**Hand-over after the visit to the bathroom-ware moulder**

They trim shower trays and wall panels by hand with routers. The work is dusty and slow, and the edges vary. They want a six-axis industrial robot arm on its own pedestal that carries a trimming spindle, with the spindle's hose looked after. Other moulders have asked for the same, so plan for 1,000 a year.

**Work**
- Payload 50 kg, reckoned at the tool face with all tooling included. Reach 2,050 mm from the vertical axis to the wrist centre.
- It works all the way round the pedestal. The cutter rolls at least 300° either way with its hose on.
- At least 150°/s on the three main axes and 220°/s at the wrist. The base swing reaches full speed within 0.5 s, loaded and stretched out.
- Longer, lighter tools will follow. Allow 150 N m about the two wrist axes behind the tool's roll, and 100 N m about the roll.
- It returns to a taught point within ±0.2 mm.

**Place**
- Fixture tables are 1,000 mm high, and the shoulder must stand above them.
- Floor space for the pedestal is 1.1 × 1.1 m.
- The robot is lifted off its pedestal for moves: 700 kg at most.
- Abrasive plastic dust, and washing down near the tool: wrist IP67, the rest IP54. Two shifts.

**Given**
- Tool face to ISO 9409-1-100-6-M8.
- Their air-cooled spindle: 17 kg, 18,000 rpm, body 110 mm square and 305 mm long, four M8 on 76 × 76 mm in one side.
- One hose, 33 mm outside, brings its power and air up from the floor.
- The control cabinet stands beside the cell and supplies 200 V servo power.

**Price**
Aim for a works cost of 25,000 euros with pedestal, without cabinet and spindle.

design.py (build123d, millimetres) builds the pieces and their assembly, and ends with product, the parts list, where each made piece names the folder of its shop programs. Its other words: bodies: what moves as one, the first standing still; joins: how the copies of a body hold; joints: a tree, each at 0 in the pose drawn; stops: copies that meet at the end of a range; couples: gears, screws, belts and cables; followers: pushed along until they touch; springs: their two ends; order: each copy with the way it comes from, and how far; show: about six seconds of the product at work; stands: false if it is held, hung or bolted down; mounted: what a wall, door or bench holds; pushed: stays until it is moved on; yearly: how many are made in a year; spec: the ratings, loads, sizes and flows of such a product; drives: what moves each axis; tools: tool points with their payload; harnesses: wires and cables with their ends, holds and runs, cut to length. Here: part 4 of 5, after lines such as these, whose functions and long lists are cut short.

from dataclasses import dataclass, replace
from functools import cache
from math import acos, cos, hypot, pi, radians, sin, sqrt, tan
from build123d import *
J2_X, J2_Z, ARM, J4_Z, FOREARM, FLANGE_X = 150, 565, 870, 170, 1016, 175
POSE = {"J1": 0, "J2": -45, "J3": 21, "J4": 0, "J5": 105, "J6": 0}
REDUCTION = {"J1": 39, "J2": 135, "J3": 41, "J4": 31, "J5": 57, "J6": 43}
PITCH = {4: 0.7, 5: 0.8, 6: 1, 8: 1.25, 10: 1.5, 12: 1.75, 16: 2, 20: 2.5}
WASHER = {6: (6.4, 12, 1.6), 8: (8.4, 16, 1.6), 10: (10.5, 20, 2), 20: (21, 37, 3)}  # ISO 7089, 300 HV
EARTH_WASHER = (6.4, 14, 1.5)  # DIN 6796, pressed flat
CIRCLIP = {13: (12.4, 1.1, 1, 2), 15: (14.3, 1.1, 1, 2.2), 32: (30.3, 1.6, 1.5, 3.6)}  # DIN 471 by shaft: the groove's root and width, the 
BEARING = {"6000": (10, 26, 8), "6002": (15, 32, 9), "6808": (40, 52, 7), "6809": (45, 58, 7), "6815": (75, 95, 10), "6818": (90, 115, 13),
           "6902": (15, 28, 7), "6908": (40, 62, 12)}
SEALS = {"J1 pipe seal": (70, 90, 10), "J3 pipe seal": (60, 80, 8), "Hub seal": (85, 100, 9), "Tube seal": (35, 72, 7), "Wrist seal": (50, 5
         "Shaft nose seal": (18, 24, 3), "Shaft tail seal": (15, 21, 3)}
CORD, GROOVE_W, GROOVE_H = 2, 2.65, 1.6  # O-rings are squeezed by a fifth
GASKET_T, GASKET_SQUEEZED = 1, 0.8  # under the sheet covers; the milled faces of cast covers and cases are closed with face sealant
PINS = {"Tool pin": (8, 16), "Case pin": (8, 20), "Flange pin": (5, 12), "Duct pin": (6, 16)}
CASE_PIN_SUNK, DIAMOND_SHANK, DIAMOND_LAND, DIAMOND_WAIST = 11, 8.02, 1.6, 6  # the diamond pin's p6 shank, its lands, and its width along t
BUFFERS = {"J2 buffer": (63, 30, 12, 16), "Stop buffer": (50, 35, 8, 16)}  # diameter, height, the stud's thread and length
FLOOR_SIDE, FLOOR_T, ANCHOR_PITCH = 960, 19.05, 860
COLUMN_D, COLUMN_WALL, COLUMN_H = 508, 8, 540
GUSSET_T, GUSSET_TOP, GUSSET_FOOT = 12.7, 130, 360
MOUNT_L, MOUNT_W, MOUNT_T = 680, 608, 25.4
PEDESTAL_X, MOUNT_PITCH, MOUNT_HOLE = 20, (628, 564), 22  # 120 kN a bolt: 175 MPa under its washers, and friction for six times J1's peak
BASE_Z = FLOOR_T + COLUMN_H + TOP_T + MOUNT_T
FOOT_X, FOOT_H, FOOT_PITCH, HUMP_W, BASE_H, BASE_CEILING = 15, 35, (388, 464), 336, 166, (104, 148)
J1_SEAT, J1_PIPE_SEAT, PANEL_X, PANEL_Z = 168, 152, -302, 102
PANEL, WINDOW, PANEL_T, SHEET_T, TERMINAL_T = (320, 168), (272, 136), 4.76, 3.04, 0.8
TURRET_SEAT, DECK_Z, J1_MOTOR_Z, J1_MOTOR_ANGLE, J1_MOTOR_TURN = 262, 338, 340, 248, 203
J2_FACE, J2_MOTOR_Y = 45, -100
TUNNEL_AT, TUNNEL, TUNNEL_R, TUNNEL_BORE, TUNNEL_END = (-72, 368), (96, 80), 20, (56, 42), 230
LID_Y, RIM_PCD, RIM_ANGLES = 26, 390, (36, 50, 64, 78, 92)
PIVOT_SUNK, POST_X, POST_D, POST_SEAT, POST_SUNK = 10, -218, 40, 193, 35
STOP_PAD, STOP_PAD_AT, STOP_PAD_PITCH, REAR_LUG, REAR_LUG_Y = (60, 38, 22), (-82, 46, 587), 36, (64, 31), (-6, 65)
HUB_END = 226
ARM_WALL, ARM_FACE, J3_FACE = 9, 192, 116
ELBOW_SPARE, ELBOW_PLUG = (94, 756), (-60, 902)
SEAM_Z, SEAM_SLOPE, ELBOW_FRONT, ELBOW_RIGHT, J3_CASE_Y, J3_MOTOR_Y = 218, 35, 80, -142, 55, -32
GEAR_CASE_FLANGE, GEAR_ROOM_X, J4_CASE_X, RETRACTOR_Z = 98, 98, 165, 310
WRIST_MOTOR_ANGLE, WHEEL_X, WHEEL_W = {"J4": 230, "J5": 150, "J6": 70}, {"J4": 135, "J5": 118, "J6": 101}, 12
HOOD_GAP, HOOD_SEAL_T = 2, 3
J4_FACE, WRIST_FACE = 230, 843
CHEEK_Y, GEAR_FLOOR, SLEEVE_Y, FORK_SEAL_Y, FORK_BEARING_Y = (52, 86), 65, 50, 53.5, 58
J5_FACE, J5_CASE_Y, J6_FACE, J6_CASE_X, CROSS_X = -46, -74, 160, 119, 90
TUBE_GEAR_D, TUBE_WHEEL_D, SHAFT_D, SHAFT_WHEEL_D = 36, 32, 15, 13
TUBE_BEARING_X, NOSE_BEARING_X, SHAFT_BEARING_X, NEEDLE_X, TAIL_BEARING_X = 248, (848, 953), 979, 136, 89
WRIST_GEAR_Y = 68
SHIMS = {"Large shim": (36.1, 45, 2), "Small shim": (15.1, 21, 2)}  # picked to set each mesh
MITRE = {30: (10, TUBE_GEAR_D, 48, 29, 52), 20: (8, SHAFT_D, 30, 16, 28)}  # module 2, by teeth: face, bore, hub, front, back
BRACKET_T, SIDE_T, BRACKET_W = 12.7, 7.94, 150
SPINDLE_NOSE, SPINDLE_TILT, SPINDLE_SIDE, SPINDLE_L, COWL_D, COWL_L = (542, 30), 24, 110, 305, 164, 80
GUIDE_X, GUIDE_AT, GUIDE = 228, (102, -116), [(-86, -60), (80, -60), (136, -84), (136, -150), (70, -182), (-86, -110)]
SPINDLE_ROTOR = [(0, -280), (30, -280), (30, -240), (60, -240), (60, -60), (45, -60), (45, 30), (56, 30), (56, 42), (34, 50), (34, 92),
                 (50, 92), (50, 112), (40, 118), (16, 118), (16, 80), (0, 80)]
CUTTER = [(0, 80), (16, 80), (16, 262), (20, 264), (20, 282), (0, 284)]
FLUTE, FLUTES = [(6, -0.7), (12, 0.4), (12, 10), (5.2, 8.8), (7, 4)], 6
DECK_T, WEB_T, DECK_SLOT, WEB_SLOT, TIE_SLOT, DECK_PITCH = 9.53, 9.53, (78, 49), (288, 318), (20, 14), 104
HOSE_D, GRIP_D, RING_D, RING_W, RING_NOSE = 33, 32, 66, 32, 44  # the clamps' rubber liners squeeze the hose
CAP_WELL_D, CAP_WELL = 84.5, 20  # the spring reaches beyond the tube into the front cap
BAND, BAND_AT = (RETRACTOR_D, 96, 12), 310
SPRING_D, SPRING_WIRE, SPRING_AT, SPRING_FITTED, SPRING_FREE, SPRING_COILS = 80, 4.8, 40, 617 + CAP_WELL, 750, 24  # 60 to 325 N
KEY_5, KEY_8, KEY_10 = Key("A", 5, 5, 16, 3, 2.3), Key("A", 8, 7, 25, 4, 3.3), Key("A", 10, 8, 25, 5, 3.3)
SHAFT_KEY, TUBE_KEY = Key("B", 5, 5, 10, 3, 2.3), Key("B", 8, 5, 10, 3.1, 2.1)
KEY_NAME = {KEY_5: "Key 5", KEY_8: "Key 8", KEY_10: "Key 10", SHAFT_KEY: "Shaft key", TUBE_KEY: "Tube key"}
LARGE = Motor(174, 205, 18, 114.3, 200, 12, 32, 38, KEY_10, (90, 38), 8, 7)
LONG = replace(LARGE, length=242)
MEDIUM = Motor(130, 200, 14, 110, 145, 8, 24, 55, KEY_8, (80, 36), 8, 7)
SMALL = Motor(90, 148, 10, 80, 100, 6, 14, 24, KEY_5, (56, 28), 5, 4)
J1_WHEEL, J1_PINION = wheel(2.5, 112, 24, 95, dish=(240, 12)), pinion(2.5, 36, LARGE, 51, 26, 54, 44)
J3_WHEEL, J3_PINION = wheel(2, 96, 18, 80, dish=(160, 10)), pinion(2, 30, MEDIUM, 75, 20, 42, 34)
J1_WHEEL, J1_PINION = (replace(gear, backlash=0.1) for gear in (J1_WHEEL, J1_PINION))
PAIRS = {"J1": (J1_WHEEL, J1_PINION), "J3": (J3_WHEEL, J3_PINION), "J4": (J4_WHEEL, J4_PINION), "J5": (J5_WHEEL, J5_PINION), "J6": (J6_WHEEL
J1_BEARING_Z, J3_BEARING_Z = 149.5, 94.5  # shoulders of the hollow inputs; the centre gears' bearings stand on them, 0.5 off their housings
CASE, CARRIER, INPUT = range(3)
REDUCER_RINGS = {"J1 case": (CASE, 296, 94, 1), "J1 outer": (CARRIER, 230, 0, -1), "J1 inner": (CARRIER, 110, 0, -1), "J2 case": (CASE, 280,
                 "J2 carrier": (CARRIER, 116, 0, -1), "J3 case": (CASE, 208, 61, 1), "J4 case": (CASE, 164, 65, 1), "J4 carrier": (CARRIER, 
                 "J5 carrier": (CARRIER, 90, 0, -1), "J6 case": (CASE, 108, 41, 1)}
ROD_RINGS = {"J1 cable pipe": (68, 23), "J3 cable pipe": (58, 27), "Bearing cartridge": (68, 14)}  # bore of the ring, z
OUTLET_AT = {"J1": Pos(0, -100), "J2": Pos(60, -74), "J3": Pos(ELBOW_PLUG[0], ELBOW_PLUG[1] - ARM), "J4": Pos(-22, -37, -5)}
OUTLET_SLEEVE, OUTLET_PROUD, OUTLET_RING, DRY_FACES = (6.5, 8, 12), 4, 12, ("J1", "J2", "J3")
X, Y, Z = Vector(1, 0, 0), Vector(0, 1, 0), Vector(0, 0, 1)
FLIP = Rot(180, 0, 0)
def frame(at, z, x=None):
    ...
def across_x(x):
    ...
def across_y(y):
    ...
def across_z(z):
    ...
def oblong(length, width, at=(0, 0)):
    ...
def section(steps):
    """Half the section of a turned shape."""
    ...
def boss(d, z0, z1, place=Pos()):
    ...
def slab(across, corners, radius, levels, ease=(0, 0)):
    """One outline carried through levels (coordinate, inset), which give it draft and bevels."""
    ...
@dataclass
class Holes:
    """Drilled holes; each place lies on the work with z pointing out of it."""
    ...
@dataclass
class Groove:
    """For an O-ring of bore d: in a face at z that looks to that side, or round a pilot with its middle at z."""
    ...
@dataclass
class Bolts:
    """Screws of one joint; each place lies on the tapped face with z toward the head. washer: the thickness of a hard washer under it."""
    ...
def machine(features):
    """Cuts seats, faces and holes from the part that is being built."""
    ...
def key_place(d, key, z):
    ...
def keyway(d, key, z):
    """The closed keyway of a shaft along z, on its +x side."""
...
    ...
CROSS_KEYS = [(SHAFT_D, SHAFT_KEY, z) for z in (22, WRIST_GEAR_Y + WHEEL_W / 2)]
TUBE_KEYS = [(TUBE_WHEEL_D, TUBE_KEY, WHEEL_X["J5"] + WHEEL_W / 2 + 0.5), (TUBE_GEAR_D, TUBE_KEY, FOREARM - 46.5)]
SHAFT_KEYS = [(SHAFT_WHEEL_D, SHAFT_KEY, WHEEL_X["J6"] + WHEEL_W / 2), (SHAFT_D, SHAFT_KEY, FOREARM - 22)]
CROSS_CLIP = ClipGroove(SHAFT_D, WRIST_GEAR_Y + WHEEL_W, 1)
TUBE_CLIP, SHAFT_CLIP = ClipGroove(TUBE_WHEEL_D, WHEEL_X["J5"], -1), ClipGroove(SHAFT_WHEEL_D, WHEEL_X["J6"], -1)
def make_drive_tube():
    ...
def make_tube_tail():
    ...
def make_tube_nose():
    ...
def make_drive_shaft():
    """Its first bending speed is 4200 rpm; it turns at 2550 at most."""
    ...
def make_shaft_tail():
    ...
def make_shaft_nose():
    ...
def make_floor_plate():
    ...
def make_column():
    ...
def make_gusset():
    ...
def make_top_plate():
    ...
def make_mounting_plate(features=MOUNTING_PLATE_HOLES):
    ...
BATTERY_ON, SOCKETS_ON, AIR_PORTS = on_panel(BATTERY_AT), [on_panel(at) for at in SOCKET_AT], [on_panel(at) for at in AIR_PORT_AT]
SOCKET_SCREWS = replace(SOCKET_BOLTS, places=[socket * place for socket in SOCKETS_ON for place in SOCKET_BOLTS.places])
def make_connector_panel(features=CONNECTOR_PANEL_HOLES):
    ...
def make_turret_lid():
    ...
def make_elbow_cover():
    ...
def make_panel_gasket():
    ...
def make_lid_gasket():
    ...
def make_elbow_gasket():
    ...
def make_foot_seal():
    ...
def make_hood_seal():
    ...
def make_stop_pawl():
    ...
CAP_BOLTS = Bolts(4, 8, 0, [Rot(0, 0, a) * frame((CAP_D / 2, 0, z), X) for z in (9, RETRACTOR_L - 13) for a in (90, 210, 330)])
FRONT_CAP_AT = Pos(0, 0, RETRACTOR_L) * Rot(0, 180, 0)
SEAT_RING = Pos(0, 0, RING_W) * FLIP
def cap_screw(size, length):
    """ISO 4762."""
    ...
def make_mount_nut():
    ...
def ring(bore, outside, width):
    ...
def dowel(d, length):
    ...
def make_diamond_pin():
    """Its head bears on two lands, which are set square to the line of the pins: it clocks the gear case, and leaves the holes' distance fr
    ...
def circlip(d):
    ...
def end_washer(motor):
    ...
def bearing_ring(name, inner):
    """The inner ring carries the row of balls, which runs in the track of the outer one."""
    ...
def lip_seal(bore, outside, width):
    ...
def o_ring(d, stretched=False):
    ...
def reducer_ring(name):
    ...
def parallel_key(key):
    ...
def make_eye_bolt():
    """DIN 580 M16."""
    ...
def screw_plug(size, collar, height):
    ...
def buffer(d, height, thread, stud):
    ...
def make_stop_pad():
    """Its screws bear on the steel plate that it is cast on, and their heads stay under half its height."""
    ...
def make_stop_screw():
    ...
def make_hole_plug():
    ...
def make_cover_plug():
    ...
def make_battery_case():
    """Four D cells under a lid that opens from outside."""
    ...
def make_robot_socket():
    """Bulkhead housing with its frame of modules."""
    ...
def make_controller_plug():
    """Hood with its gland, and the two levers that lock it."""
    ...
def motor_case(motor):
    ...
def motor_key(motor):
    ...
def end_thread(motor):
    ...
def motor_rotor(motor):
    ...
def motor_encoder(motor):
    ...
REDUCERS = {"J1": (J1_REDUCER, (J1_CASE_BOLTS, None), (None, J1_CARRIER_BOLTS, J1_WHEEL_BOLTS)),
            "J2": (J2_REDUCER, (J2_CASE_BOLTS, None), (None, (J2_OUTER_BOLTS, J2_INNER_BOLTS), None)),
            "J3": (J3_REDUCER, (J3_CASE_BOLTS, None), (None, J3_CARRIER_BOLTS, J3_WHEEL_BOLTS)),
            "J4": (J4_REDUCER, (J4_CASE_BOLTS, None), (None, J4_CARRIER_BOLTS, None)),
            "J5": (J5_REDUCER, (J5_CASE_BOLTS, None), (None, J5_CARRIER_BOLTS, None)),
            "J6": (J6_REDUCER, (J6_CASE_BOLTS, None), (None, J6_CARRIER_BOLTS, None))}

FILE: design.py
INPUT_KEY = {"J4": (45, TUBE_KEY, 88.5), "J5": (TUBE_GEAR_D, TUBE_KEY, -4), "J6": (SHAFT_D, SHAFT_KEY, 48)}


def reducer_threads(axis, part):
    groups = REDUCERS[axis][2][part] or ()
    return [Holes(b.places, b.size, b.length - b.grip + 2, flat=True) for b in (groups if isinstance(groups, tuple) else [groups])]

def reducer(axis, part):
    sections, through, _ = REDUCERS[axis]
    with BuildPart() as piece:
        revolve(section(sections[part]), Axis.Z)
        machine(reducer_threads(axis, part))
        if part != INPUT and through[part]:
            machine([through[part].sunk(16), through[part].clear()])
        machine([Groove(*sizes) for name, (on, *sizes) in REDUCER_RINGS.items() if name.startswith(axis) and on == part])
        if part == CARRIER and axis in OUTLET_AT:
            machine([Holes([OUTLET_AT[axis] * FLIP], OUTLET_SLEEVE[1], 120)])
        if part == CARRIER and axis in DRY_FACES:
            add(OUTLET_AT[axis] * Groove(OUTLET_RING, 0, -1).cutters()[0], mode=Mode.SUBTRACT)
        if part == INPUT and axis in INPUT_KEY:
            add(keyway(*INPUT_KEY[axis]), mode=Mode.SUBTRACT)
        if part == CARRIER and axis == "J6":
            machine([Holes([FLANGE_PIN * FLIP], 5, 7, flat=True)])
        if part == INPUT and axis == "J2":
            add(hub_keyway(LARGE.shaft, LARGE.key) & boss(60, 105, 140), mode=Mode.SUBTRACT)
    return piece.part


def mitre_gear(teeth):
    """Module 2, straight teeth; the apex of its pitch cone is the origin."""
    face, bore, hub, front, back = MITRE[teeth]
    cone, slant = teeth * sqrt(2), sqrt(0.5)
    rows, small = flank(2, teeth * sqrt(2), MITRE_BACKLASH), 1 - face / cone

    def point(row, angle, side):
        height = row[0] - cone
        radius, turn = (cone + height) / (cone - height), angle + side * row[1] * sqrt(2)
        return Vector(radius * cos(turn), radius * sin(turn), 1)

    def on_cone(height, scale=1):
        return 2 * (teeth + height * slant) * scale, (teeth - height * slant) * scale

    recess = [(bore + 5.5, on_cone(-3.5, small)[1]), (bore + 5.5, front)] if front > 20 else []
    with BuildPart() as gear:
        loft([Face(toothed(teeth, rows, lambda *args: point(*args) * z)) for z in (0.6 * teeth, back + 1)], ruled=True)
        revolve(section([(bore, front), (bore, back), (hub, back), (hub, on_cone(-4)[1]), on_cone(-4), on_cone(3), on_cone(3, small), on_cone(-3.5, small),
                         *recess]), Axis.Z, mode=Mode.INTERSECT)
        add(hub_keyway(bore, SHAFT_KEY if bore == SHAFT_D else TUBE_KEY), mode=Mode.SUBTRACT)
    return gear.part


SPINDLE_GLAND = frame((-32, 102, -166), -X)


def make_spindle_housing():
    with BuildPart() as housing:
        add(slab(across_z, oblong(SPINDLE_SIDE, SPINDLE_SIDE), 10, [(0, 0), (-SPINDLE_L, 0)]))
        add(slab(across_x, oblong(96, 120, (0, -238)), 8, [(-50, 0), (-104, 3)], (0, 4)))
        revolve(section([(0, -281), (30.1, -281), (30.1, -240.05), (61, -240.05), (61, -59.95), (45.1, -59.95), (45.1, 0), (0, 0)]), Axis.Z, mode=Mode.SUBTRACT)
        machine([SPINDLE_THREADS])
    return housing.part


SPINDLE_THREADS = Holes(SPINDLE_BOLTS.on(SPINDLE.inverse() * SPINDLE_PAD).places, 8, 15, flat=True)


def make_spindle_cowl():
    """Fan cowl, air duct and nose."""
    end = -SPINDLE_L - COWL_L
    with BuildPart() as cowl:
        revolve(section([(0, -SPINDLE_L), (COWL_D - 10, -SPINDLE_L), (COWL_D, -SPINDLE_L - 6), (COWL_D, end + 6), (COWL_D - 12, end), (0, end)]), Axis.Z)
        with BuildSketch(across_z(end)):
            for radius in (68, 52, 36):
                Circle(radius)
                Circle(radius - 9, mode=Mode.SUBTRACT)
            with PolarLocations(0, 3, angular_range=180):
                Rectangle(COWL_D, 7, mode=Mode.SUBTRACT)
        extrude(amount=8, mode=Mode.SUBTRACT)
        add(slab(across_z, oblong(20, 88, (SPINDLE_SIDE / 2 + 10, 0)), 4, [(6, 0), (-SPINDLE_L - 10, 0)]))
        add(slab(across_z, oblong(SPINDLE_SIDE + 2, SPINDLE_SIDE, (2, 0)), 14, [(0, 0), (8, 0)]))
        revolve(section([(0, 8), (100, 8), (92, 22), (70, 28), (0, 28)]), Axis.Z)
        add(boss(46, 0, 30), mode=Mode.SUBTRACT)
    return cowl.part


def make_spindle_entry():
    with BuildPart() as entry:
        add(slab(across_y, oblong(52, 56, (0, SPINDLE_GLAND.position.Z)), 10, [(SPINDLE_SIDE / 2, 0), (130, 1)], (0, 8)))
        add(boss(50, -12, 0, SPINDLE_GLAND))
    return entry.part


def make_spindle_rotor():
    """Shaft, tool holder and ER32 collet nut."""
    return turned_piece(SPINDLE_ROTOR)


def make_cutter():
    with BuildPart() as cutter:
        revolve(section(CUTTER), Axis.Z)
        with BuildSketch(across_z(CUTTER[2][1])):
            with PolarLocations(0, FLUTES):
                Polygon(*FLUTE, align=None)
        extrude(amount=30, mode=Mode.SUBTRACT)
    return cutter.part


# ================================================================ links, drive trains and the place of every copy
BASE_LINK = Pos(0, 0, BASE_Z) * Rot(0, 0, 180)
TURRET_LINK = BASE_LINK * Rot(0, 0, POSE["J1"])
ARM_LINK = TURRET_LINK * Pos(J2_X, 0, J2_Z) * Rot(0, POSE["J2"], 0)
ELBOW_LINK = ARM_LINK * Pos(0, 0, ARM) * Rot(0, POSE["J3"], 0)
FOREARM_LINK = ELBOW_LINK * Pos(0, 0, J4_Z) * Rot(POSE["J4"], 0, 0)
WRIST_LINK = FOREARM_LINK * WRIST * Rot(0, POSE["J5"], 0)
FLANGE_LINK = WRIST_LINK * Rot(POSE["J6"], 0, 0)
LINK = {"base": BASE_LINK, "turret": TURRET_LINK, "arm": ARM_LINK, "elbow": ELBOW_LINK, "forearm": FOREARM_LINK, "wrist": WRIST_LINK, "flange": FLANGE_LINK}


def meshed(motor_place, wheel_place, gear):
    """A motor's shaft, turned so that a gap of its pinion faces the wheel."""
    axis = Plane(motor_place).z_dir
    toward = wheel_place.position - motor_place.position
    return frame(motor_place.position, axis, toward - axis * toward.dot(axis)) * Rot(0, 0, 180 / gear.teeth)


SHAFT_TURN = -30


def rolled(axis):
    """How far a wrist pinion stands rolled on, where no tooth of its wheel points straight at it."""
    wheel_, pinion_ = PAIRS[axis]
    return (WRIST_MOTOR_ANGLE[axis] - SHAFT_TURN * (axis == "J6")) * wheel_.teeth % 360 / pinion_.teeth


# What turns or slides inside a link: the link, and the body's own axes there (z is its axis).
SHAFTS = {"J1 input": ("turret", J1_UNIT * Rot(0, 0, J1_MOTOR_ANGLE)),
          "J1 rotor": ("turret", meshed(J1_MOTOR, J1_UNIT, J1_PINION)),
          "J2 rotor": ("turret", J2_MOTOR),
          "J3 input": ("elbow", J3_UNIT),
          "J3 rotor": ("elbow", meshed(J3_MOTOR, J3_UNIT, J3_PINION)),
          "J4 input": ("elbow", J4_UNIT),
          **{f"{axis} rotor": ("elbow", meshed(place, J4_LINE, PAIRS[axis][1]) * Rot(0, 0, rolled(axis))) for axis, place in WRIST_MOTOR.items()},
          "drive tube": ("forearm", AHEAD),
          "drive shaft": ("forearm", AHEAD * Rot(0, 0, SHAFT_TURN)),
          "J5 input": ("forearm", WRIST * J5_UNIT * Rot(0, 0, 6)),
          "cross shaft": ("forearm", WRIST * Rot(0, POSE["J5"], 0) * LEFT),
          "idler": ("wrist", Pos(CROSS_X / 2, 0, 0) * LEFT * Rot(0, 0, 6)),
          "lay shaft": ("wrist", Pos(CROSS_X, 0, 0) * LEFT),
          "J6 input": ("wrist", J6_UNIT * Rot(0, 0, 9)),
          "spindle": ("flange", SPINDLE),
          "pawl": ("turret", PAWL_AT * Pos(0, 0, 0.5)),
          "slider": ("elbow", RETRACTOR)}
BODY = {**LINK, **{name: LINK[link] * place for name, (link, place) in SHAFTS.items()}}
MOTORS = {"J1": (LARGE, "turret", J1_MOTOR), "J2": (LONG, "turret", J2_MOTOR), "J3": (MEDIUM, "elbow", J3_MOTOR),
          **{axis: (SMALL, "elbow", place) for axis, place in WRIST_MOTOR.items()}}
MOTOR_NAME = {LARGE: "AC servo motor 4.5 kW, 200 V, 22 N m, 4000 rpm, with 90 V spring brake and absolute encoder",
              LONG: "AC servo motor 5.5 kW, 200 V, 30 N m, 4000 rpm, with 90 V spring brake and absolute encoder",
              MEDIUM: "AC servo motor 2.5 kW, 200 V, 12 N m, 4000 rpm, with 90 V spring brake and absolute encoder",
              SMALL: "AC servo motor 1 kW, 200 V, 4 N m, 4000 rpm, with 90 V spring brake and absolute encoder"}
MOTOR_GRAMS = {LARGE: (17500, 5500, 400), LONG: (21000, 7000, 400), MEDIUM: (9500, 2800, 350), SMALL: (3600, 900, 200)}
MOTOR_TORQUE = {LARGE: (22, 60), LONG: (30, 80), MEDIUM: (12, 32), SMALL: (4, 9)}
# Of each reducer: body and place of case, carrier and input, their grams, and its rating in N m.
UNITS = {"J1": ([("turret", J1_UNIT), ("base", J1_UNIT), ("J1 input", Pos())], (27000, 26000, 2600), 1960),
         "J2": ([("turret", J2_UNIT), ("arm", J2_OUTPUT), ("J2 rotor", Pos(0, 0, J2_FACE - J2_MOTOR_Y) * FLIP)], (15000, 28000, 1300), 3136),
         "J3": ([("elbow", J3_UNIT), ("arm", J3_OUTPUT), ("J3 input", Pos())], (9500, 8700, 1300), 1200),
         "J4": ([("elbow", J4_UNIT), ("forearm", J4_OUTPUT), ("J4 input", Pos())], (4200, 5200, 450), 400),
         "J5": ([("wrist", J5_UNIT), ("forearm", WRIST * J5_UNIT), ("J5 input", Pos())], (1900, 3900, 450), 300),
         "J6": ([("wrist", J6_UNIT), ("flange", J6_UNIT), ("J6 input", Pos())], (1900, 2000, 130), 170)}

YELLOW, GREY, BLUE, BLACK = "#d9bd22 paint", "#4b4d50 paint", "#1c2452 paint", "black paint"
# The A356 links are not heat-treated, and are sized for it: 45 MPa at most in their walls, 120 MPa under the washers
IRON, ALLOY, BAR, STEEL, C45 = "cast iron", "aluminium A356", "aluminium 6061-T6", "mild steel S235", "steel C45"
GEAR_STEEL, SHAFT_STEEL, TUBE_STEEL = "case-hardening steel 16MnCr5", "alloy steel 42CrMo4", "structural steel S355"
RUBBER, FOAM, ACETAL, STAINLESS = "rubber NBR", "foam", "acetal (POM)", "stainless steel 304"
PIECES, COPIES, SCREWS = {}, {}, {}


def made(name, material, finish, body, *places):
    PIECES[name] = {"folder": name.lower().replace(" ", "_"), "material": material, "finish": finish}
    also(name, body, *places)


def bought(name, sold_as, body, *places, **facts):
    PIECES[name] = {"bought": sold_as, **facts}
    also(name, body, *places)


def also(name, body, *places):
    COPIES.setdefault(name, []).extend((body, place) for place in places or [Pos()])


def screwed(name, body, bolts, finish="blackened steel"):
    SCREWS[name] = bolts
    bought(name, f"ISO4762 M{bolts.size}x{bolts.length}", body, *(place * Pos(0, 0, bolts.washer) for place in bolts.heads()), finish=finish)
    if bolts.washer:
        bought(name.rpartition(" ")[0] + " washer", f"ISO7089 M{bolts.size}", body, *bolts.heads(), finish=finish)


def earthed(name, body, bolt):
    screwed(name, body, replace(bolt, grip=bolt.grip + bolt.washer, washer=0), "zinc steel")
    bought("Earth washer", "conical spring washer DIN6796 for M6, zinc flake", body, *bolt.heads(), material="spring steel", finish="zinc steel")


def threads(holes, male=False):
    return [{"male": male, "d": h.d, "pitch": PITCH[h.d], "from": list(p.position), "to": list((p * Pos(0, 0, -h.depth)).position)} for h in holes for p in h.places]


def bearing(name, size, housing, shaft, *heights, axis=None, kind=""):
    """Outer and inner ring, at heights along the axis of a body."""
    bore, outside, width = BEARING[size]
    sold_as = f"ball bearing {size}, {bore} x {outside} x {width}" + f", {kind}" * bool(kind)
    grams = (outside ** 2 - bore ** 2) * width * 0.0042
    for part, body, share in (("outer", housing, 0.45), ("inner", shaft, 0.55)):
        bought(f"{name} {part}", sold_as, body, *(BODY[body].inverse() * BODY[axis or shaft] * Pos(0, 0, z) for z in heights),
               material="bearing steel", finish="ground steel", grams=round(share * grams))


def seal(name, body, place):
    size = SEALS[name]
    bought(name, "rotary shaft seal {} x {} x {}, type A, nbr".format(*size), body, place, material="rubber NBR", finish="black rubber", grams=round((size[1] ** 2 - size[0] ** 2) * size[2] * 0.0014))


def sealed(name, body, place, d, z):
    bought(f"{name} O-ring", f"ORING {d}x{CORD}", body, place * Pos(0, 0, z), material="rubber NBR")


def keyed(body, *seats):
    for d, key, z in seats:
        bought(KEY_NAME[key], f"parallel key DIN6885 {key.form} {key.width} x {key.height} x {key.length}, steel C45", body, key_place(d, key, z),
               material=C45, finish="bright steel")


def clipped(name, body, groove):
    bought(name, f"circlip DIN471 {groove.d} x {CIRCLIP[groove.d][2]}", body, groove.place, material="spring steel", finish="blackened steel", flexible=True)


def pinned(name, body, depth, *places):
    bought(name, "ISO2338 {}x{}".format(*PINS[name]), body, *(place * Pos(0, 0, -depth) for place in places))


def buffered(name, body, places):
    d, height, thread, stud = BUFFERS[name]
    bought(name, f"polyurethane rubber buffer {d} x {height}, 92 Shore A, with an M{thread} stud", body, *places, material="rubber", finish="black rubber",
           grams=round(d * d * (height + 12) / 1000), threads=threads([Holes([Pos()], thread, stud)], True))


def sheet_on_y(y, thickness=SHEET_T):
    return across_y(y + thickness).location


FLOOR = Pos(PEDESTAL_X, 0, -BASE_Z)
made("Floor plate", STEEL, BLUE, "base", FLOOR)
made("Column", STEEL, BLUE, "base", FLOOR * Pos(0, 0, FLOOR_T))
made("Gusset", STEEL, BLUE, "base", *(FLOOR * Rot(0, 0, a) * Pos(COLUMN_D / 2, 0, FLOOR_T) * sheet_on_y(0, GUSSET_T / 2) for a in range(45, 360, 90)))
made("Top plate", STEEL, "light grey paint", "base", FLOOR * Pos(0, 0, FLOOR_T + COLUMN_H))
made("Mounting plate", STEEL, BLACK, "base", Pos(PEDESTAL_X, 0, -MOUNT_T))
screwed("Mount bolt", "base", MOUNT_BOLTS, "zinc steel")
also("Mount washer", "base", *(p * FLIP for p in MOUNT_BOLTS.places))
bought("Mount nut", "ISO4032 M20", "base", *(p * FLIP * Pos(0, 0, MOUNT_BOLTS.washer) for p in MOUNT_BOLTS.places))

made("Base", IRON, GREY, "base")
screwed("Base bolt", "base", BASE_BOLTS, "zinc steel")
bought("Base washer", "ISO7089 M20", "base", *(p * Pos(0, 0, -3) for p in BASE_BOLTS.heads()))
bought("Eye bolt", "eye bolt DIN580 M16, 700 kg, steel C15E, zinc-plated", "base", *EYES, material="forged steel C15E", finish="zinc steel", grams=280,
       threads=threads([Holes([Pos()], 16, 27)], True))
bought("Hole plug", "push-in plug for an 8 mm hole", "base", *(place * Pos(0, 0, -39) for place in BASE_CLAMPING), material="rubber NBR", finish="black rubber", grams=1)
screwed("Blanking screw", "base", BLANKING_BOLTS)
made("Panel gasket", RUBBER, "black rubber", "base", PANEL_AT)
made("Connector panel", STEEL, GREY, "base", PANEL_ON)
screwed("Panel screw", "base", PANEL_BOLTS.on(PANEL_AT))
earthed("Earth screw", "base", EARTH_BOLT)
earthed("Base earth screw", "base", BASE_EARTH_BOLT)
bought("Air port plug", "screw plug M12 with bonded seal, hexagon socket 6", "base", *(PANEL_ON * place for place in AIR_PORTS), material=STEEL, finish="zinc steel", grams=22,
       threads=threads([Holes([Pos()], 12, 8)], True))
bought("Battery case", "battery case with lid, 0.5 A resettable fuse and 4 x D cells, 6 V", "base", PANEL_ON * BATTERY_ON, material="ABS", finish="grey plastic", grams=680)
screwed("Battery screw", "base", BATTERY_BOLTS.on(PANEL_ON * BATTERY_ON))
CONNECTOR = "heavy-duty connector, size 24B, with six modules"
bought("Robot socket", CONNECTOR, "base", *(PANEL_ON * place for place in SOCKETS_ON), material="aluminium A380", finish="#7b8088 paint", grams=350)
bought("Controller plug", CONNECTOR, "base", *(PANEL_ON * place for place in SOCKETS_ON), material="aluminium A380", finish="#7b8088 paint", grams=550)
screwed("Socket screw", "base", SOCKET_SCREWS.on(PANEL_ON))
made("J1 cable pipe", C45, "blackened steel", "base", Pos(0, 0, J1_PIPE_SEAT))
screwed("J1 pipe screw", "base", J1_PIPE_BOLTS.on(Pos(0, 0, J1_PIPE_SEAT)))

for axis, (parts, weights, rating) in UNITS.items():
    for part, title in enumerate(("case", "carrier", "input")):
        bought(f"{axis} reducer {title}", f"cycloidal reducer {rating} N m, {REDUCTION[axis]}:1, with angular-contact main bearings and lip seal", *parts[part],
               material=SHAFT_STEEL, finish=BLACK if part != INPUT else "bright steel", grams=weights[part], threads=threads(reducer_threads(axis, part)))
    for title, (part, ring_d, ring_z, ring_side) in REDUCER_RINGS.items():
        if title.startswith(axis):
            sealed(title, *parts[part], ring_d, ring_z - ring_side * GROOVE_H / 2)
    motor, link, place = MOTORS[axis]
    bought(f"{axis} motor", MOTOR_NAME[motor], link, place, material="aluminium A380", finish=BLACK, grams=MOTOR_GRAMS[motor][0])
    bought(f"{axis} rotor", MOTOR_NAME[motor], f"{axis} rotor", material=C45, finish="bright steel", grams=MOTOR_GRAMS[motor][1], threads=threads([end_thread(motor)]))
    bought(f"{axis} encoder", MOTOR_NAME[motor], link, place, material="PBT-GF30", finish="#c0281e plastic", grams=MOTOR_GRAMS[motor][2])
    sealed(f"{axis} motor", link, place, round(motor.pilot) + 2, -GROOVE_H / 2)
    screwed(f"{axis} motor screw", link, motor_bolts(motor, {MEDIUM: 30, SMALL: 20}.get(motor, 35)).on(place))
    keyed(f"{axis} rotor", motor_key(motor))
    if axis != "J2":
        shaft_end = Pos(0, 0, motor.reach + 1)
        bought(f"{axis} end washer", f"thick washer for M{motor.end_screw}, {motor.shaft + 6} x {motor.washer_t}", f"{axis} rotor", shaft_end, material=C45, finish="blackened steel")
        screwed(f"{axis} end screw", f"{axis} rotor", Bolts(motor.end_screw, {8: 20, 5: 12}[motor.end_screw], motor.washer_t, [shaft_end]))

screwed("J1 carrier screw", "base", J1_CARRIER_BOLTS.on(J1_UNIT))
made("J1 centre gear", GEAR_STEEL, "bright steel", "J1 input", Pos(0, 0, J1_WHEEL_BOLTS.places[0].position.Z))
screwed("J1 gear screw", "J1 input", J1_WHEEL_BOLTS)
bearing("J1 bearing", "6818", "turret", "J1 input", J1_BEARING_Z)
made("J1 pinion", GEAR_STEEL, "bright steel", "J1 rotor")
made("Turret", IRON, YELLOW, "turret")
seal("J1 pipe seal", "turret", Pos(0, 0, 343) * FLIP)
screwed("J1 case screw", "turret", J1_CASE_BOLTS.on(J1_UNIT))
screwed("J2 case screw", "turret", J2_CASE_BOLTS.on(J2_UNIT))
made("Stop post", C45, "blackened steel", "base", POST_AT * Pos(0, 0, -POST_SUNK))
made("Stop pawl", STEEL, YELLOW, "pawl")
bought("Stop screw", "shoulder screw ISO7379 20 x 30, M16, class 12.9", "turret", PAWL_AT * Pos(0, 0, -PIVOT_SUNK), material=SHAFT_STEEL, finish="blackened steel",
       grams=180, threads=threads([Holes([Pos()], 16, 22)], True))
buffered("J2 buffer", "turret", [J2_BUFFER])
bought("Stop pad", "polyurethane block buffer {} x {} x {}, 92 Shore A, on a steel plate with two 6.6 holes".format(*STOP_PAD), "turret", J2_PAD,
       material="rubber", finish="black rubber", grams=130)
screwed("Stop pad screw", "turret", STOP_PAD_BOLTS.on(J2_PAD))
made("Lid gasket", RUBBER, "black rubber", "turret", sheet_on_y(LID_Y, GASKET_T))
made("Turret lid", STEEL, YELLOW, "turret", sheet_on_y(LID_Y + GASKET_SQUEEZED))
screwed("Lid screw", "turret", LID_BOLTS)
made("Turret hood", ALLOY, YELLOW, "turret")
made("Foot seal", FOAM, "black rubber", "turret", Pos(0, 0, DECK_Z))
screwed("Turret hood screw", "turret", HOOD_BOLTS)
made("Cable duct", ALLOY, YELLOW, "turret")
made("Duct bush", ACETAL, "black plastic", "turret", J2_LEFT * Pos(0, 0, TUNNEL_END))
screwed("Duct screw", "turret", TUNNEL_BOLTS)
pinned("Duct pin", "turret", 10, *DUCT_PINS)
screwed("Spare screw", "turret", SPARE_BOLTS)
made("Duct lid", ALLOY, YELLOW, "turret")
screwed("Duct lid screw", "turret", DUCT_BOLTS)

made("Lower arm", IRON, YELLOW, "arm")
seal("Hub seal", "arm", LEFT * Pos(0, 0, HUB_END) * FLIP)
screwed("J2 outer screw", "arm", J2_OUTER_BOLTS.on(J2_OUTPUT))
screwed("J2 inner screw", "arm", J2_INNER_BOLTS.on(J2_OUTPUT))
earthed("Arm earth screw", "arm", ARM_EARTH_BOLT)
made("Shoulder cover", ALLOY, YELLOW, "arm")
screwed("Shoulder screw", "arm", SHOULDER_BOLTS)
made("Elbow gasket", RUBBER, "black rubber", "arm", sheet_on_y(ARM_FACE, GASKET_T))
made("Elbow cover", STEEL, YELLOW, "arm", sheet_on_y(ARM_FACE + GASKET_SQUEEZED))
screwed("Elbow cover screw", "arm", ELBOW_COVER_BOLTS)
bought("Cover plug", "blanking grommet for a 16 mm hole", "arm", *on_y([ELBOW_PLUG], ARM_FACE + GASKET_SQUEEZED, 1), material="rubber NBR", finish="black rubber", grams=3)
screwed("J3 carrier screw", "arm", J3_CARRIER_BOLTS.on(J3_OUTPUT))
made("J3 cable pipe", C45, "blackened steel", "arm", J3_PIPE_AT)
screwed("J3 pipe screw", "arm", J3_PIPE_BOLTS.on(J3_PIPE_AT))

made("Elbow housing", ALLOY, YELLOW, "elbow")
screwed("J3 case screw", "elbow", J3_CASE_BOLTS.on(J3_UNIT))
made("J3 centre gear", GEAR_STEEL, "bright steel", "J3 input", Pos(0, 0, J3_WHEEL_BOLTS.places[0].position.Z))
screwed("J3 gear screw", "J3 input", J3_WHEEL_BOLTS)
bearing("J3 bearing", "6815", "elbow", "J3 input", J3_BEARING_Z)
seal("J3 pipe seal", "elbow", LEFT * Pos(0, 0, 2))
made("J3 pinion", GEAR_STEEL, "bright steel", "J3 rotor")
made("J3 motor cover", ALLOY, YELLOW, "elbow")
screwed("Motor cover screw", "elbow", MOTOR_COVER_BOLTS)
made("Elbow hood", ALLOY, YELLOW, "elbow", SEAM)
made("Hood seal", FOAM, "black rubber", "elbow", across_x(ELBOW_FRONT - HOOD_SEAL_T).location)
screwed("Elbow hood screw", "elbow", SEAM_BOLTS.on(SEAM))
made("Gear case", ALLOY, YELLOW, "elbow")
screwed("Gear case screw", "elbow", FRONT_BOLTS)
screwed("Lug screw", "elbow", LUG_BOLT)
pinned("Case pin", "elbow", CASE_PIN_SUNK, CASE_PINS[0])
bought("Diamond pin", "diamond locating pin 8 x 20, shank p6, head 7.96, hardened and ground", "elbow", CASE_PINS[1] * Pos(0, 0, -CASE_PIN_SUNK),
       material="tool steel O1", finish="ground steel", grams=6)
buffered("Stop buffer", "elbow", J3_BUFFERS)
for axis in WHEEL_X:
    made(f"{axis} pinion", GEAR_STEEL, "bright steel", f"{axis} rotor")

made("J4 wheel", GEAR_STEEL, "bright steel", "J4 input", Pos(0, 0, J4_FACE - WHEEL_X["J4"] - WHEEL_W))
made("J5 wheel", GEAR_STEEL, "bright steel", "drive tube", Pos(0, 0, WHEEL_X["J5"]))
made("J6 wheel", GEAR_STEEL, "bright steel", "drive shaft", Pos(0, 0, WHEEL_X["J6"]))
clipped("J5 circlip", "drive tube", TUBE_CLIP)
clipped("J6 circlip", "drive shaft", SHAFT_CLIP)
bearing("Tail bearing", "6000", "elbow", "drive shaft", TAIL_BEARING_X)
screwed("J4 case screw", "elbow", J4_CASE_BOLTS.on(J4_UNIT))

made("Forearm", ALLOY, YELLOW, "forearm")
screwed("J4 carrier screw", "forearm", J4_CARRIER_BOLTS.on(J4_OUTPUT))
for title in ("Tube", "Shaft"):
    body = f"drive {title.lower()}"
    made(body.capitalize(), TUBE_STEEL, "bright steel", body)
    made(f"{title} nose", GEAR_STEEL, "bright steel", body)
    made(f"{title} tail", GEAR_STEEL, "bright steel", body)
keyed("drive tube", *TUBE_KEYS)
keyed("drive shaft", *SHAFT_KEYS)
CARTRIDGE_X = WRIST_FACE - 5
made("Bearing cartridge", C45, "blackened steel", "forearm", AHEAD * Pos(0, 0, CARTRIDGE_X))
bearing("Tube bearing", "6908", "forearm", "drive tube", TUBE_BEARING_X, kind="2RS, greased for life")
bearing("Cartridge bearing", "6809", "forearm", "drive tube", NOSE_BEARING_X[0])
bearing("Nose bearing", "6808", "forearm", "drive tube", NOSE_BEARING_X[1])
bearing("Shaft bearing", "6902", "drive tube", "drive shaft", SHAFT_BEARING_X, kind="C3")
bought("Needle bearing", "drawn-cup needle bearing HK1512, 15 x 21 x 12", "drive tube", Pos(0, 0, NEEDLE_X), material="bearing steel", finish="ground steel", grams=11)
seal("Tube seal", "forearm", J4_OUTPUT * Pos(0, 0, -15))
seal("Wrist seal", "forearm", AHEAD * Pos(0, 0, CARTRIDGE_X + 2))
seal("Wrist seal", "wrist", LEFT * Pos(0, 0, FORK_SEAL_Y))
seal("Shaft nose seal", "drive tube", Pos(0, 0, SHAFT_BEARING_X - 4.5))
seal("Shaft tail seal", "drive tube", Pos(0, 0, NEEDLE_X + 16) * FLIP)
made("Wrist body", ALLOY, YELLOW, "forearm", WRIST)
screwed("Wrist screw", "forearm", WRIST_BOLTS.on(WRIST))
screwed("J5 carrier screw", "forearm", J5_CARRIER_BOLTS.on(WRIST * J5_UNIT))
for teeth, title, grams in ((30, "Large mitre gear", 230), (20, "Small mitre gear", 80)):
    PIECES[title] = {"bought": f"mitre bevel gear, module 2, {teeth} teeth, carburised, lapped in pairs, with keyway, bore ground to order", "material": GEAR_STEEL,
                     "finish": "bright steel", "grams": grams}
also("Large mitre gear", "drive tube", Pos(0, 0, FOREARM) * FLIP)
also("Large mitre gear", "J5 input", Pos(0, 0, J5_FACE))
also("Small mitre gear", "drive shaft", Pos(0, 0, FOREARM) * FLIP)
for title, size in SHIMS.items():
    PIECES[title] = {"bought": "shim ring {:.0f} x {} x {}, steel".format(*size), "material": C45, "finish": "bright steel"}
also("Large shim", "drive tube", *(Pos(0, 0, FOREARM - MITRE[30][4] - z) for z in (4, 2)))
also("Large shim", "J5 input", Pos(0, 0, MITRE[30][4] + J5_FACE))
also("Small shim", "drive shaft", Pos(0, 0, FOREARM - MITRE[20][4] - 2))
for body in ("cross shaft", "lay shaft"):
    link, place = SHAFTS[body]
    made("Bearing sleeve", C45, "bright steel", link, place)
    made("Cross shaft", SHAFT_STEEL, "bright steel", body)
    made("Wrist gear", GEAR_STEEL, "bright steel", body, Pos(0, 0, WRIST_GEAR_Y))
    bearing("Cross bearing", "6002", link, body, 30, 57, kind="C3")
    also("Small mitre gear", body)
    also("Small shim", body, Pos(0, 0, MITRE[20][4]), Pos(0, 0, WRIST_GEAR_Y - 2))
    keyed(body, *CROSS_KEYS)
    clipped("Cross circlip", body, CROSS_CLIP)
also("Small mitre gear", "J6 input", Pos(0, 0, J6_FACE - CROSS_X) * FLIP)
for axis, seat in INPUT_KEY.items():
    keyed(f"{axis} input", seat)

made("Wrist fork", ALLOY, YELLOW, "wrist")
bearing("Fork bearing", "6809", "wrist", "forearm", FORK_BEARING_Y, axis="cross shaft", kind="C3")
made("Wrist cap", BAR, YELLOW, "wrist", J5_UNIT * Pos(0, 0, 38))
screwed("J5 case screw", "wrist", J5_CASE_BOLTS.on(J5_UNIT))
made("Idler pin", SHAFT_STEEL, "bright steel", "wrist", SHAFTS["idler"][1])
made("Idler", GEAR_STEEL, "bright steel", "idler", Pos(0, 0, WRIST_GEAR_Y))
bearing("Idler bearing", "6000", "idler", "wrist", WRIST_GEAR_Y + 2, axis="idler")
made("Wrist gasket", RUBBER, "black rubber", "wrist", sheet_on_y(CHEEK_Y[1], GASKET_T))
made("Wrist cover", STEEL, YELLOW, "wrist", sheet_on_y(CHEEK_Y[1] + GASKET_SQUEEZED))
screwed("Wrist cover screw", "wrist", CHEEK_BOLTS)
screwed("J6 case screw", "wrist", J6_CASE_BOLTS.on(J6_UNIT))
made("Tool flange", C45, "blackened steel", "flange", AHEAD * Pos(0, 0, J6_FACE))
screwed("J6 carrier screw", "flange", J6_CARRIER_BOLTS.on(J6_UNIT))
pinned("Flange pin", "flange", 6, J6_UNIT * FLANGE_PIN * FLIP)

for title, sizes in ROD_RINGS.items():
    sealed(title, *COPIES[title][0], *sizes)
for axis, place in OUTLETS.items():
    link = PORTS[f"{axis} vent"][0]
    bought("Outlet sleeve", "hollow dowel, light spring pin ISO13337 8 x 12", link, place * Pos(0, 0, -OUTLET_PROUD), material="spring steel", finish="blackened steel")
    if axis in DRY_FACES:
        sealed("Outlet", link, place, OUTLET_RING, GROOVE_H / 2)
for link, place, _ in PORTS.values():
    bought("Grease plug", "screw plug M8 with bonded seal, hexagon socket 4", link, place, material=STEEL, finish="blackened steel", grams=6,
           threads=threads([Holes([Pos()], 8, 8)], True))
for title, (link, bore, place) in CLIPS.items():
    bought(f"{title.capitalize()} clip", f"nylon harness clamp for a {bore} mm bundle, M6", link, place, material="PA6", finish="black plastic", grams=6)
    screwed(f"{title.capitalize()} clip screw", link, Bolts(6, 10, CLIP_BAND - 1, [place]))

# Zero marks of J1 to J6 in pairs: the copy that carries each, its link, and its place, with x along the tick
MARKS = [("Base-1", "base", Rot(0, 0, -45) * Pos(179, 0, BASE_H)), ("J1 reducer case-1", "turret", Rot(0, 0, -45) * frame((172.5, 0, 183), X, Z)),
         ("Turret-1", "turret", frame((J2_X + 171, 24, J2_Z), Y)), ("Lower arm-1", "arm", frame((151, 50, 0), X)),
         ("Lower arm-1", "arm", frame((0, 122, ARM + 114), Z, Y)), ("J3 reducer case-1", "elbow", frame((0, 102, 123), Z, Y)),
         ("J4 reducer case-1", "elbow", frame((207, -84, J4_Z), -Y)), ("J4 reducer carrier-1", "forearm", frame((220, -84, 0), -Y)),
         ("Wrist body-1", "forearm", WRIST * frame((0, -44, 72), Z, Y)), ("Wrist fork-1", "wrist", frame((0, -52, 82), Y, Z)),
         ("J6 reducer case-1", "wrist", frame((148, -69, 0), -Y)), ("Tool flange-1", "flange", frame((163, -62.5, 0), -Y))]
for _, link, place in MARKS:
    made("Zero mark", STAINLESS, "stainless steel", link, place)

TOOL = AHEAD * Pos(0, 0, FLANGE_X)
made("Bracket top", BAR, GREY, "flange", TOOL)
made("Bracket side", BAR, GREY, "flange", sheet_on_y(BRACKET_W / 2, 0), sheet_on_y(-BRACKET_W / 2, BRACKET_T))
made("Bracket foot", BAR, GREY, "flange", SPINDLE_PAD)
made("Hose guide", BAR, GREY, "flange", AHEAD * Pos(0, 0, GUIDE_X))
screwed("Tool screw", "flange", TOOL_BOLTS.on(TOOL))
pinned("Tool pin", "flange", 8, TOOL * TOOL_PIN)
screwed("Spindle screw", "flange", SPINDLE_BOLTS.on(SPINDLE_PAD))
SPINDLE_NAME = "air-cooled spindle motor 4 kW, 200 V, 18000 rpm, ER32, with 20 mm trimming cutter"
bought("Spindle housing", SPINDLE_NAME, "flange", SPINDLE, material=BAR, finish="aluminium", grams=10500, threads=threads([SPINDLE_THREADS]))
bought("Spindle cowl", SPINDLE_NAME, "flange", SPINDLE, material=BAR, finish=BLACK, grams=1800)
bought("Spindle entry", SPINDLE_NAME, "flange", SPINDLE, material="PA6-GF30", finish="black plastic", grams=200)
bought("Spindle rotor", SPINDLE_NAME, "spindle", material=C45, finish="blackened steel", grams=4500)
bought("Cutter", SPINDLE_NAME, "spindle", material="tool steel O1", finish="blackened steel", grams=330)

made("Retractor deck", BAR, BLACK, "elbow", Pos(0, 0, RETRACTOR_Z))
screwed("Deck screw", "elbow", DECK_BOLTS)
made("Retractor web", BAR, BLACK, "elbow", sheet_on_y(0, WEB_T / 2))
made("Retractor tube", BAR, BLACK, "elbow", RETRACTOR)
made("Hose hanger", BAR, BLACK, "elbow", HANGER)
bought("Retractor band", "band clamp for a 90 mm tube", "elbow", RETRACTOR * Pos(0, 0, BAND_AT), material=BAR, finish="aluminium", grams=45)
made("Rear cap", BAR, "aluminium", "elbow", RETRACTOR)
made("Front cap", BAR, "aluminium", "elbow", RETRACTOR * FRONT_CAP_AT)
screwed("Cap screw", "elbow", CAP_BOLTS.on(RETRACTOR), "zinc steel")
made("Spring seat", "acetal (POM)", "black plastic", "slider")
made("Retractor spring", "spring steel", "blackened steel", "elbow", RETRACTOR * Pos(0, 0, SPRING_AT))
made("Stop sleeve", "acetal (POM)", "black plastic", "elbow", RETRACTOR * FRONT_CAP_AT * Pos(0, 0, -CAP_WELL))
CLAMP_RINGS = {"hanger": ("elbow", HANGER * Pos(*HANGER_EYE, SIDE_T)), "guide": ("flange", AHEAD * Pos(*GUIDE_AT, GUIDE_X + SIDE_T)),
               "slider": ("slider", SEAT_RING)}
for title, (body, place) in CLAMP_RINGS.items():
    bought("Clamp ring", f"split clamp ring, lined, for a {HOSE_D} mm hose, with two M5 cross screws", body, place, material="PA6-GF30", finish="black plastic", grams=110)
    screwed(f"{title.capitalize()} ring screw", body, RING_BOLTS.on(place))
made("Hose stand", STEEL, BLACK, "base", STAND_AT)
screwed("Stand screw", "base", STAND_BOLTS.on(STAND_AT))
HOSE_CLAMPS = {"deck": ("elbow", DECK_CLAMP), "stand": ("base", STAND_AT * STAND_CLAMP)}
for title, (body, place) in HOSE_CLAMPS.items():
    bought("Hose clamp", f"split system clamp with trumpet, lined, for a {HOSE_D} mm hose", body, place, material="PA6-GF30", finish="black plastic", grams=80)
    screwed(f"{title.capitalize()} clamp screw", body, FOOT_BOLTS.on(place))
for body, place in (("base", STAND_AT * STAND_EYE), ("forearm", FOREARM_EYE)):
    bought("Glide eye", f"split gliding feed-through for a {HOSE_D} mm hose", body, place, material="PA6", finish="black plastic", grams=50)
    screwed("Glide eye screw", body, GLIDE_BOLTS.on(place))


def fitted(name, shape):
    return [BODY[body] * place * shape for body, place in COPIES[name]]


def screws(name):
    return fitted(name, cap_screw(SCREWS[name].size, SCREWS[name].length))


if __name__ == "__main__":
    assembly = Compound(children=[
        *fitted("Floor plate", make_floor_plate()),  # Floor plate
        *fitted("Column", make_column()),  # Column
        *fitted("Gusset", make_gusset()),  # Gusset
        *fitted("Top plate", make_top_plate()),  # Top plate
        *fitted("Mounting plate", make_mounting_plate()),  # Mounting plate
        *screws("Mount bolt"),  # Mount bolt
        *fitted("Mount washer", ring(*WASHER[20])),  # Mount washer
        *fitted("Mount nut", make_mount_nut()),  # Mount nut
        *fitted("Base", make_base()),  # Base
        *screws("Base bolt"),  # Base bolt
        *fitted("Base washer", ring(*WASHER[20])),  # Base washer
        *fitted("Eye bolt", make_eye_bolt()),  # Eye bolt
        *fitted("Hole plug", make_hole_plug()),  # Hole plug
        *screws("Blanking screw"),  # Blanking screw
        *fitted("Connector panel", make_connector_panel()),  # Connector panel
        *fitted("Panel gasket", make_panel_gasket()),  # Panel gasket
        *screws("Panel screw"),  # Panel screw
        *screws("Earth screw"),  # Earth screw
        *screws("Base earth screw"),  # Base earth screw
        *fitted("Earth washer", ring(*EARTH_WASHER)),  # Earth washer
        *fitted("Air port plug", screw_plug(12, 24, 5)),  # Air port plug
        *fitted("Battery case", make_battery_case()),  # Battery case
        *screws("Battery screw"),  # Battery screw
        *fitted("Robot socket", make_robot_socket()),  # Robot socket
        *fitted("Controller plug", make_controller_plug()),  # Controller plug
        *screws("Socket screw"),  # Socket screw
        *fitted("J1 cable pipe", make_j1_cable_pipe()),  # J1 cable pipe
        *screws("J1 pipe screw"),  # J1 pipe screw
        *fitted("J1 reducer case", reducer("J1", CASE)),  # J1 reducer case
        *fitted("J1 reducer carrier", reducer("J1", CARRIER)),  # J1 reducer carrier
        *fitted("J1 reducer input", reducer("J1", INPUT)),  # J1 reducer input
        *fitted("J1 case O-ring", reducer_ring("J1 case")),  # J1 case O-ring
        *fitted("J1 outer O-ring", reducer_ring("J1 outer")),  # J1 outer O-ring
        *fitted("J1 inner O-ring", reducer_ring("J1 inner")),  # J1 inner O-ring
        *fitted("J1 motor", motor_case(LARGE)),  # J1 motor
        *fitted("J1 rotor", motor_rotor(LARGE)),  # J1 rotor
        *fitted("J1 encoder", motor_encoder(LARGE)),  # J1 encoder
        *fitted("J1 motor O-ring", o_ring(round(LARGE.pilot) + 2)),  # J1 motor O-ring
        *screws("J1 motor screw"),  # J1 motor screw
        *fitted("Key 10", parallel_key(KEY_10)),  # Key 10
        *fitted("J1 end washer", end_washer(LARGE)),  # J1 end washer
        *screws("J1 end screw"),  # J1 end screw
        *fitted("J2 reducer case", reducer("J2", CASE)),  # J2 reducer case
        *fitted("J2 reducer carrier", reducer("J2", CARRIER)),  # J2 reducer carrier
        *fitted("J2 reducer input", reducer("J2", INPUT)),  # J2 reducer input
        *fitted("J2 case O-ring", reducer_ring("J2 case")),  # J2 case O-ring
        *fitted("J2 carrier O-ring", reducer_ring("J2 carrier")),  # J2 carrier O-ring
        *fitted("J2 motor", motor_case(LONG)),  # J2 motor
        *fitted("J2 rotor", motor_rotor(LONG)),  # J2 rotor
        *fitted("J2 encoder", motor_encoder(LONG)),  # J2 encoder
        *fitted("J2 motor O-ring", o_ring(round(LONG.pilot) + 2)),  # J2 motor O-ring
        *screws("J2 motor screw"),  # J2 motor screw
        *fitted("J3 reducer case", reducer("J3", CASE)),  # J3 reducer case
        *fitted("J3 reducer carrier", reducer("J3", CARRIER)),  # J3 reducer carrier
        *fitted("J3 reducer input", reducer("J3", INPUT)),  # J3 reducer input
        *fitted("J3 case O-ring", reducer_ring("J3 case")),  # J3 case O-ring
        *fitted("J3 motor", motor_case(MEDIUM)),  # J3 motor
        *fitted("J3 rotor", motor_rotor(MEDIUM)),  # J3 rotor
        *fitted("J3 encoder", motor_encoder(MEDIUM)),  # J3 encoder
        *fitted("J3 motor O-ring", o_ring(round(MEDIUM.pilot) + 2)),  # J3 motor O-ring
        *screws("J3 motor screw"),  # J3 motor screw
        *fitted("Key 8", parallel_key(KEY_8)),  # Key 8
        *fitted("J3 end washer", end_washer(MEDIUM)),  # J3 end washer
        *screws("J3 end screw"),  # J3 end screw
        *fitted("J4 reducer case", reducer("J4", CASE)),  # J4 reducer case
        *fitted("J4 reducer carrier", reducer("J4", CARRIER)),  # J4 reducer carrier
        *fitted("J4 reducer input", reducer("J4", INPUT)),  # J4 reducer input
        *fitted("J4 case O-ring", reducer_ring("J4 case")),  # J4 case O-ring
        *fitted("J4 carrier O-ring", reducer_ring("J4 carrier")),  # J4 carrier O-ring
        *fitted("J4 motor", motor_case(SMALL)),  # J4 motor
        *fitted("J4 rotor", motor_rotor(SMALL)),  # J4 rotor
        *fitted("J4 encoder", motor_encoder(SMALL)),  # J4 encoder
        *fitted("J4 motor O-ring", o_ring(round(SMALL.pilot) + 2)),  # J4 motor O-ring
        *screws("J4 motor screw"),  # J4 motor screw
        *fitted("Key 5", parallel_key(KEY_5)),  # Key 5
        *fitted("J4 end washer", end_washer(SMALL)),  # J4 end washer
        *screws("J4 end screw"),  # J4 end screw
        *fitted("J5 reducer case", reducer("J5", CASE)),  # J5 reducer case
        *fitted("J5 reducer carrier", reducer("J5", CARRIER)),  # J5 reducer carrier
        *fitted("J5 reducer input", reducer("J5", INPUT)),  # J5 reducer input
        *fitted("J5 carrier O-ring", reducer_ring("J5 carrier")),  # J5 carrier O-ring
        *fitted("J5 motor", motor_case(SMALL)),  # J5 motor
        *fitted("J5 rotor", motor_rotor(SMALL)),  # J5 rotor
        *fitted("J5 encoder", motor_encoder(SMALL)),  # J5 encoder
        *fitted("J5 motor O-ring", o_ring(round(SMALL.pilot) + 2)),  # J5 motor O-ring
        *screws("J5 motor screw"),  # J5 motor screw
        *fitted("J5 end washer", end_washer(SMALL)),  # J5 end washer
        *screws("J5 end screw"),  # J5 end screw
        *fitted("J6 reducer case", reducer("J6", CASE)),  # J6 reducer case
        *fitted("J6 reducer carrier", reducer("J6", CARRIER)),  # J6 reducer carrier
        *fitted("J6 reducer input", reducer("J6", INPUT)),  # J6 reducer input
        *fitted("J6 case O-ring", reducer_ring("J6 case")),  # J6 case O-ring
        *fitted("J6 motor", motor_case(SMALL)),  # J6 motor
        *fitted("J6 rotor", motor_rotor(SMALL)),  # J6 rotor
        *fitted("J6 encoder", motor_encoder(SMALL)),  # J6 encoder
        *fitted("J6 motor O-ring", o_ring(round(SMALL.pilot) + 2)),  # J6 motor O-ring
        *screws("J6 motor screw"),  # J6 motor screw
        *fitted("J6 end washer", end_washer(SMALL)),  # J6 end washer
        *screws("J6 end screw"),  # J6 end screw
        *screws("J1 carrier screw"),  # J1 carrier screw
        *fitted("J1 centre gear", make_j1_centre_gear()),  # J1 centre gear
        *screws("J1 gear screw"),  # J1 gear screw
        *fitted("J1 bearing outer", bearing_ring("6818", inner=False)),  # J1 bearing outer
        *fitted("J1 bearing inner", bearing_ring("6818", inner=True)),  # J1 bearing inner
        *fitted("J1 pinion", make_j1_pinion()),  # J1 pinion
        *fitted("Turret", make_turret()),  # Turret
        *fitted("J1 pipe seal", lip_seal(*SEALS["J1 pipe seal"])),  # J1 pipe seal
        *screws("J1 case screw"),  # J1 case screw
        *screws("J2 case screw"),  # J2 case screw
        *fitted("Stop post", make_stop_post()),  # Stop post
        *fitted("Stop pawl", make_stop_pawl()),  # Stop pawl
        *fitted("Stop screw", make_stop_screw()),  # Stop screw
        *fitted("J2 buffer", buffer(*BUFFERS["J2 buffer"])),  # J2 buffer
        *fitted("Stop pad", make_stop_pad()),  # Stop pad
        *screws("Stop pad screw"),  # Stop pad screw
        *fitted("Turret lid", make_turret_lid()),  # Turret lid
        *fitted("Lid gasket", make_lid_gasket()),  # Lid gasket
        *screws("Lid screw"),  # Lid screw
        *fitted("Turret hood", make_turret_hood()),  # Turret hood
        *fitted("Foot seal", make_foot_seal()),  # Foot seal
        *screws("Turret hood screw"),  # Turret hood screw
        *fitted("Cable duct", make_cable_duct()),  # Cable duct
        *fitted("Duct bush", make_duct_bush()),  # Duct bush
        *screws("Duct screw"),  # Duct screw
        *fitted("Duct pin", dowel(*PINS["Duct pin"])),  # Duct pin

        *screws("Spare screw"),  # Spare screw
        *fitted("Duct lid", make_duct_lid()),  # Duct lid
        *screws("Duct lid screw"),  # Duct lid screw
        *fitted("Lower arm", make_lower_arm()),  # Lower arm
        *fitted("Hub seal", lip_seal(*SEALS["Hub seal"])),  # Hub seal
        *screws("J2 outer screw"),  # J2 outer screw
        *screws("J2 inner screw"),  # J2 inner screw
        *screws("Arm earth screw"),  # Arm earth screw
        *fitted("Shoulder cover", make_shoulder_cover()),  # Shoulder cover
        *screws("Shoulder screw"),  # Shoulder screw
        *fitted("Elbow cover", make_elbow_cover()),  # Elbow cover
        *fitted("Elbow gasket", make_elbow_gasket()),  # Elbow gasket
        *screws("Elbow cover screw"),  # Elbow cover screw
        *fitted("Cover plug", make_cover_plug()),  # Cover plug
        *screws("J3 carrier screw"),  # J3 carrier screw
        *fitted("J3 cable pipe", make_j3_cable_pipe()),  # J3 cable pipe
        *screws("J3 pipe screw"),  # J3 pipe screw
        *fitted("Elbow housing", make_elbow_housing()),  # Elbow housing
        *screws("J3 case screw"),  # J3 case screw
        *fitted("J3 centre gear", make_j3_centre_gear()),  # J3 centre gear
        *screws("J3 gear screw"),  # J3 gear screw
        *fitted("J3 bearing outer", bearing_ring("6815", inner=False)),  # J3 bearing outer
        *fitted("J3 bearing inner", bearing_ring("6815", inner=True)),  # J3 bearing inner
        *fitted("J3 pipe seal", lip_seal(*SEALS["J3 pipe seal"])),  # J3 pipe seal
        *fitted("J3 pinion", make_j3_pinion()),  # J3 pinion
        *fitted("J3 motor cover", make_j3_motor_cover()),  # J3 motor cover
        *screws("Motor cover screw"),  # Motor cover screw
        *fitted("Elbow hood", make_elbow_hood()),  # Elbow hood
        *fitted("Hood seal", make_hood_seal()),  # Hood seal
        *screws("Elbow hood screw"),  # Elbow hood screw
        *fitted("Gear case", make_gear_case()),  # Gear case
        *fitted("Case pin", dowel(*PINS["Case pin"])),  # Case pin
        *fitted("Diamond pin", make_diamond_pin()),  # Diamond pin
        *screws("Gear case screw"),  # Gear case screw
        *fitted("Gear case washer", ring(*WASHER[10])),  # Gear case washer
        *screws("Lug screw"),  # Lug screw
        *fitted("Lug washer", ring(*WASHER[10])),  # Lug washer
        *fitted("Stop buffer", buffer(*BUFFERS["Stop buffer"])),  # Stop buffer
        *fitted("J4 pinion", make_j4_pinion()),  # J4 pinion
        *fitted("J5 pinion", make_j5_pinion()),  # J5 pinion
        *fitted("J6 pinion", make_j6_pinion()),  # J6 pinion
        *fitted("J4 wheel", make_j4_wheel()),  # J4 wheel
        *fitted("J5 wheel", make_j5_wheel()),  # J5 wheel
        *fitted("J6 wheel", make_j6_wheel()),  # J6 wheel
        *fitted("J5 circlip", circlip(TUBE_WHEEL_D)),  # J5 circlip
        *fitted("J6 circlip", circlip(SHAFT_WHEEL_D)),  # J6 circlip
        *fitted("Tail bearing outer", bearing_ring("6000", inner=False)),  # Tail bearing outer
        *fitted("Tail bearing inner", bearing_ring("6000", inner=True)),  # Tail bearing inner
        *screws("J4 case screw"),  # J4 case screw
        *fitted("Forearm", make_forearm()),  # Forearm
        *screws("J4 carrier screw"),  # J4 carrier screw
        *fitted("J4 carrier washer", ring(*WASHER[8])),  # J4 carrier washer
        *fitted("Drive tube", make_drive_tube()),  # Drive tube
        *fitted("Tube nose", make_tube_nose()),  # Tube nose
        *fitted("Tube tail", make_tube_tail()),  # Tube tail
        *fitted("Tube key", parallel_key(TUBE_KEY)),  # Tube key
        *fitted("Drive shaft", make_drive_shaft()),  # Drive shaft
        *fitted("Shaft nose", make_shaft_nose()),  # Shaft nose
        *fitted("Shaft tail", make_shaft_tail()),  # Shaft tail
        *fitted("Shaft key", parallel_key(SHAFT_KEY)),  # Shaft key
        *fitted("Bearing cartridge", make_bearing_cartridge()),  # Bearing cartridge
        *fitted("Tube bearing outer", bearing_ring("6908", inner=False)),  # Tube bearing outer
        *fitted("Tube bearing inner", bearing_ring("6908", inner=True)),  # Tube bearing inner
        *fitted("Cartridge bearing outer", bearing_ring("6809", inner=False)),  # Cartridge bearing outer
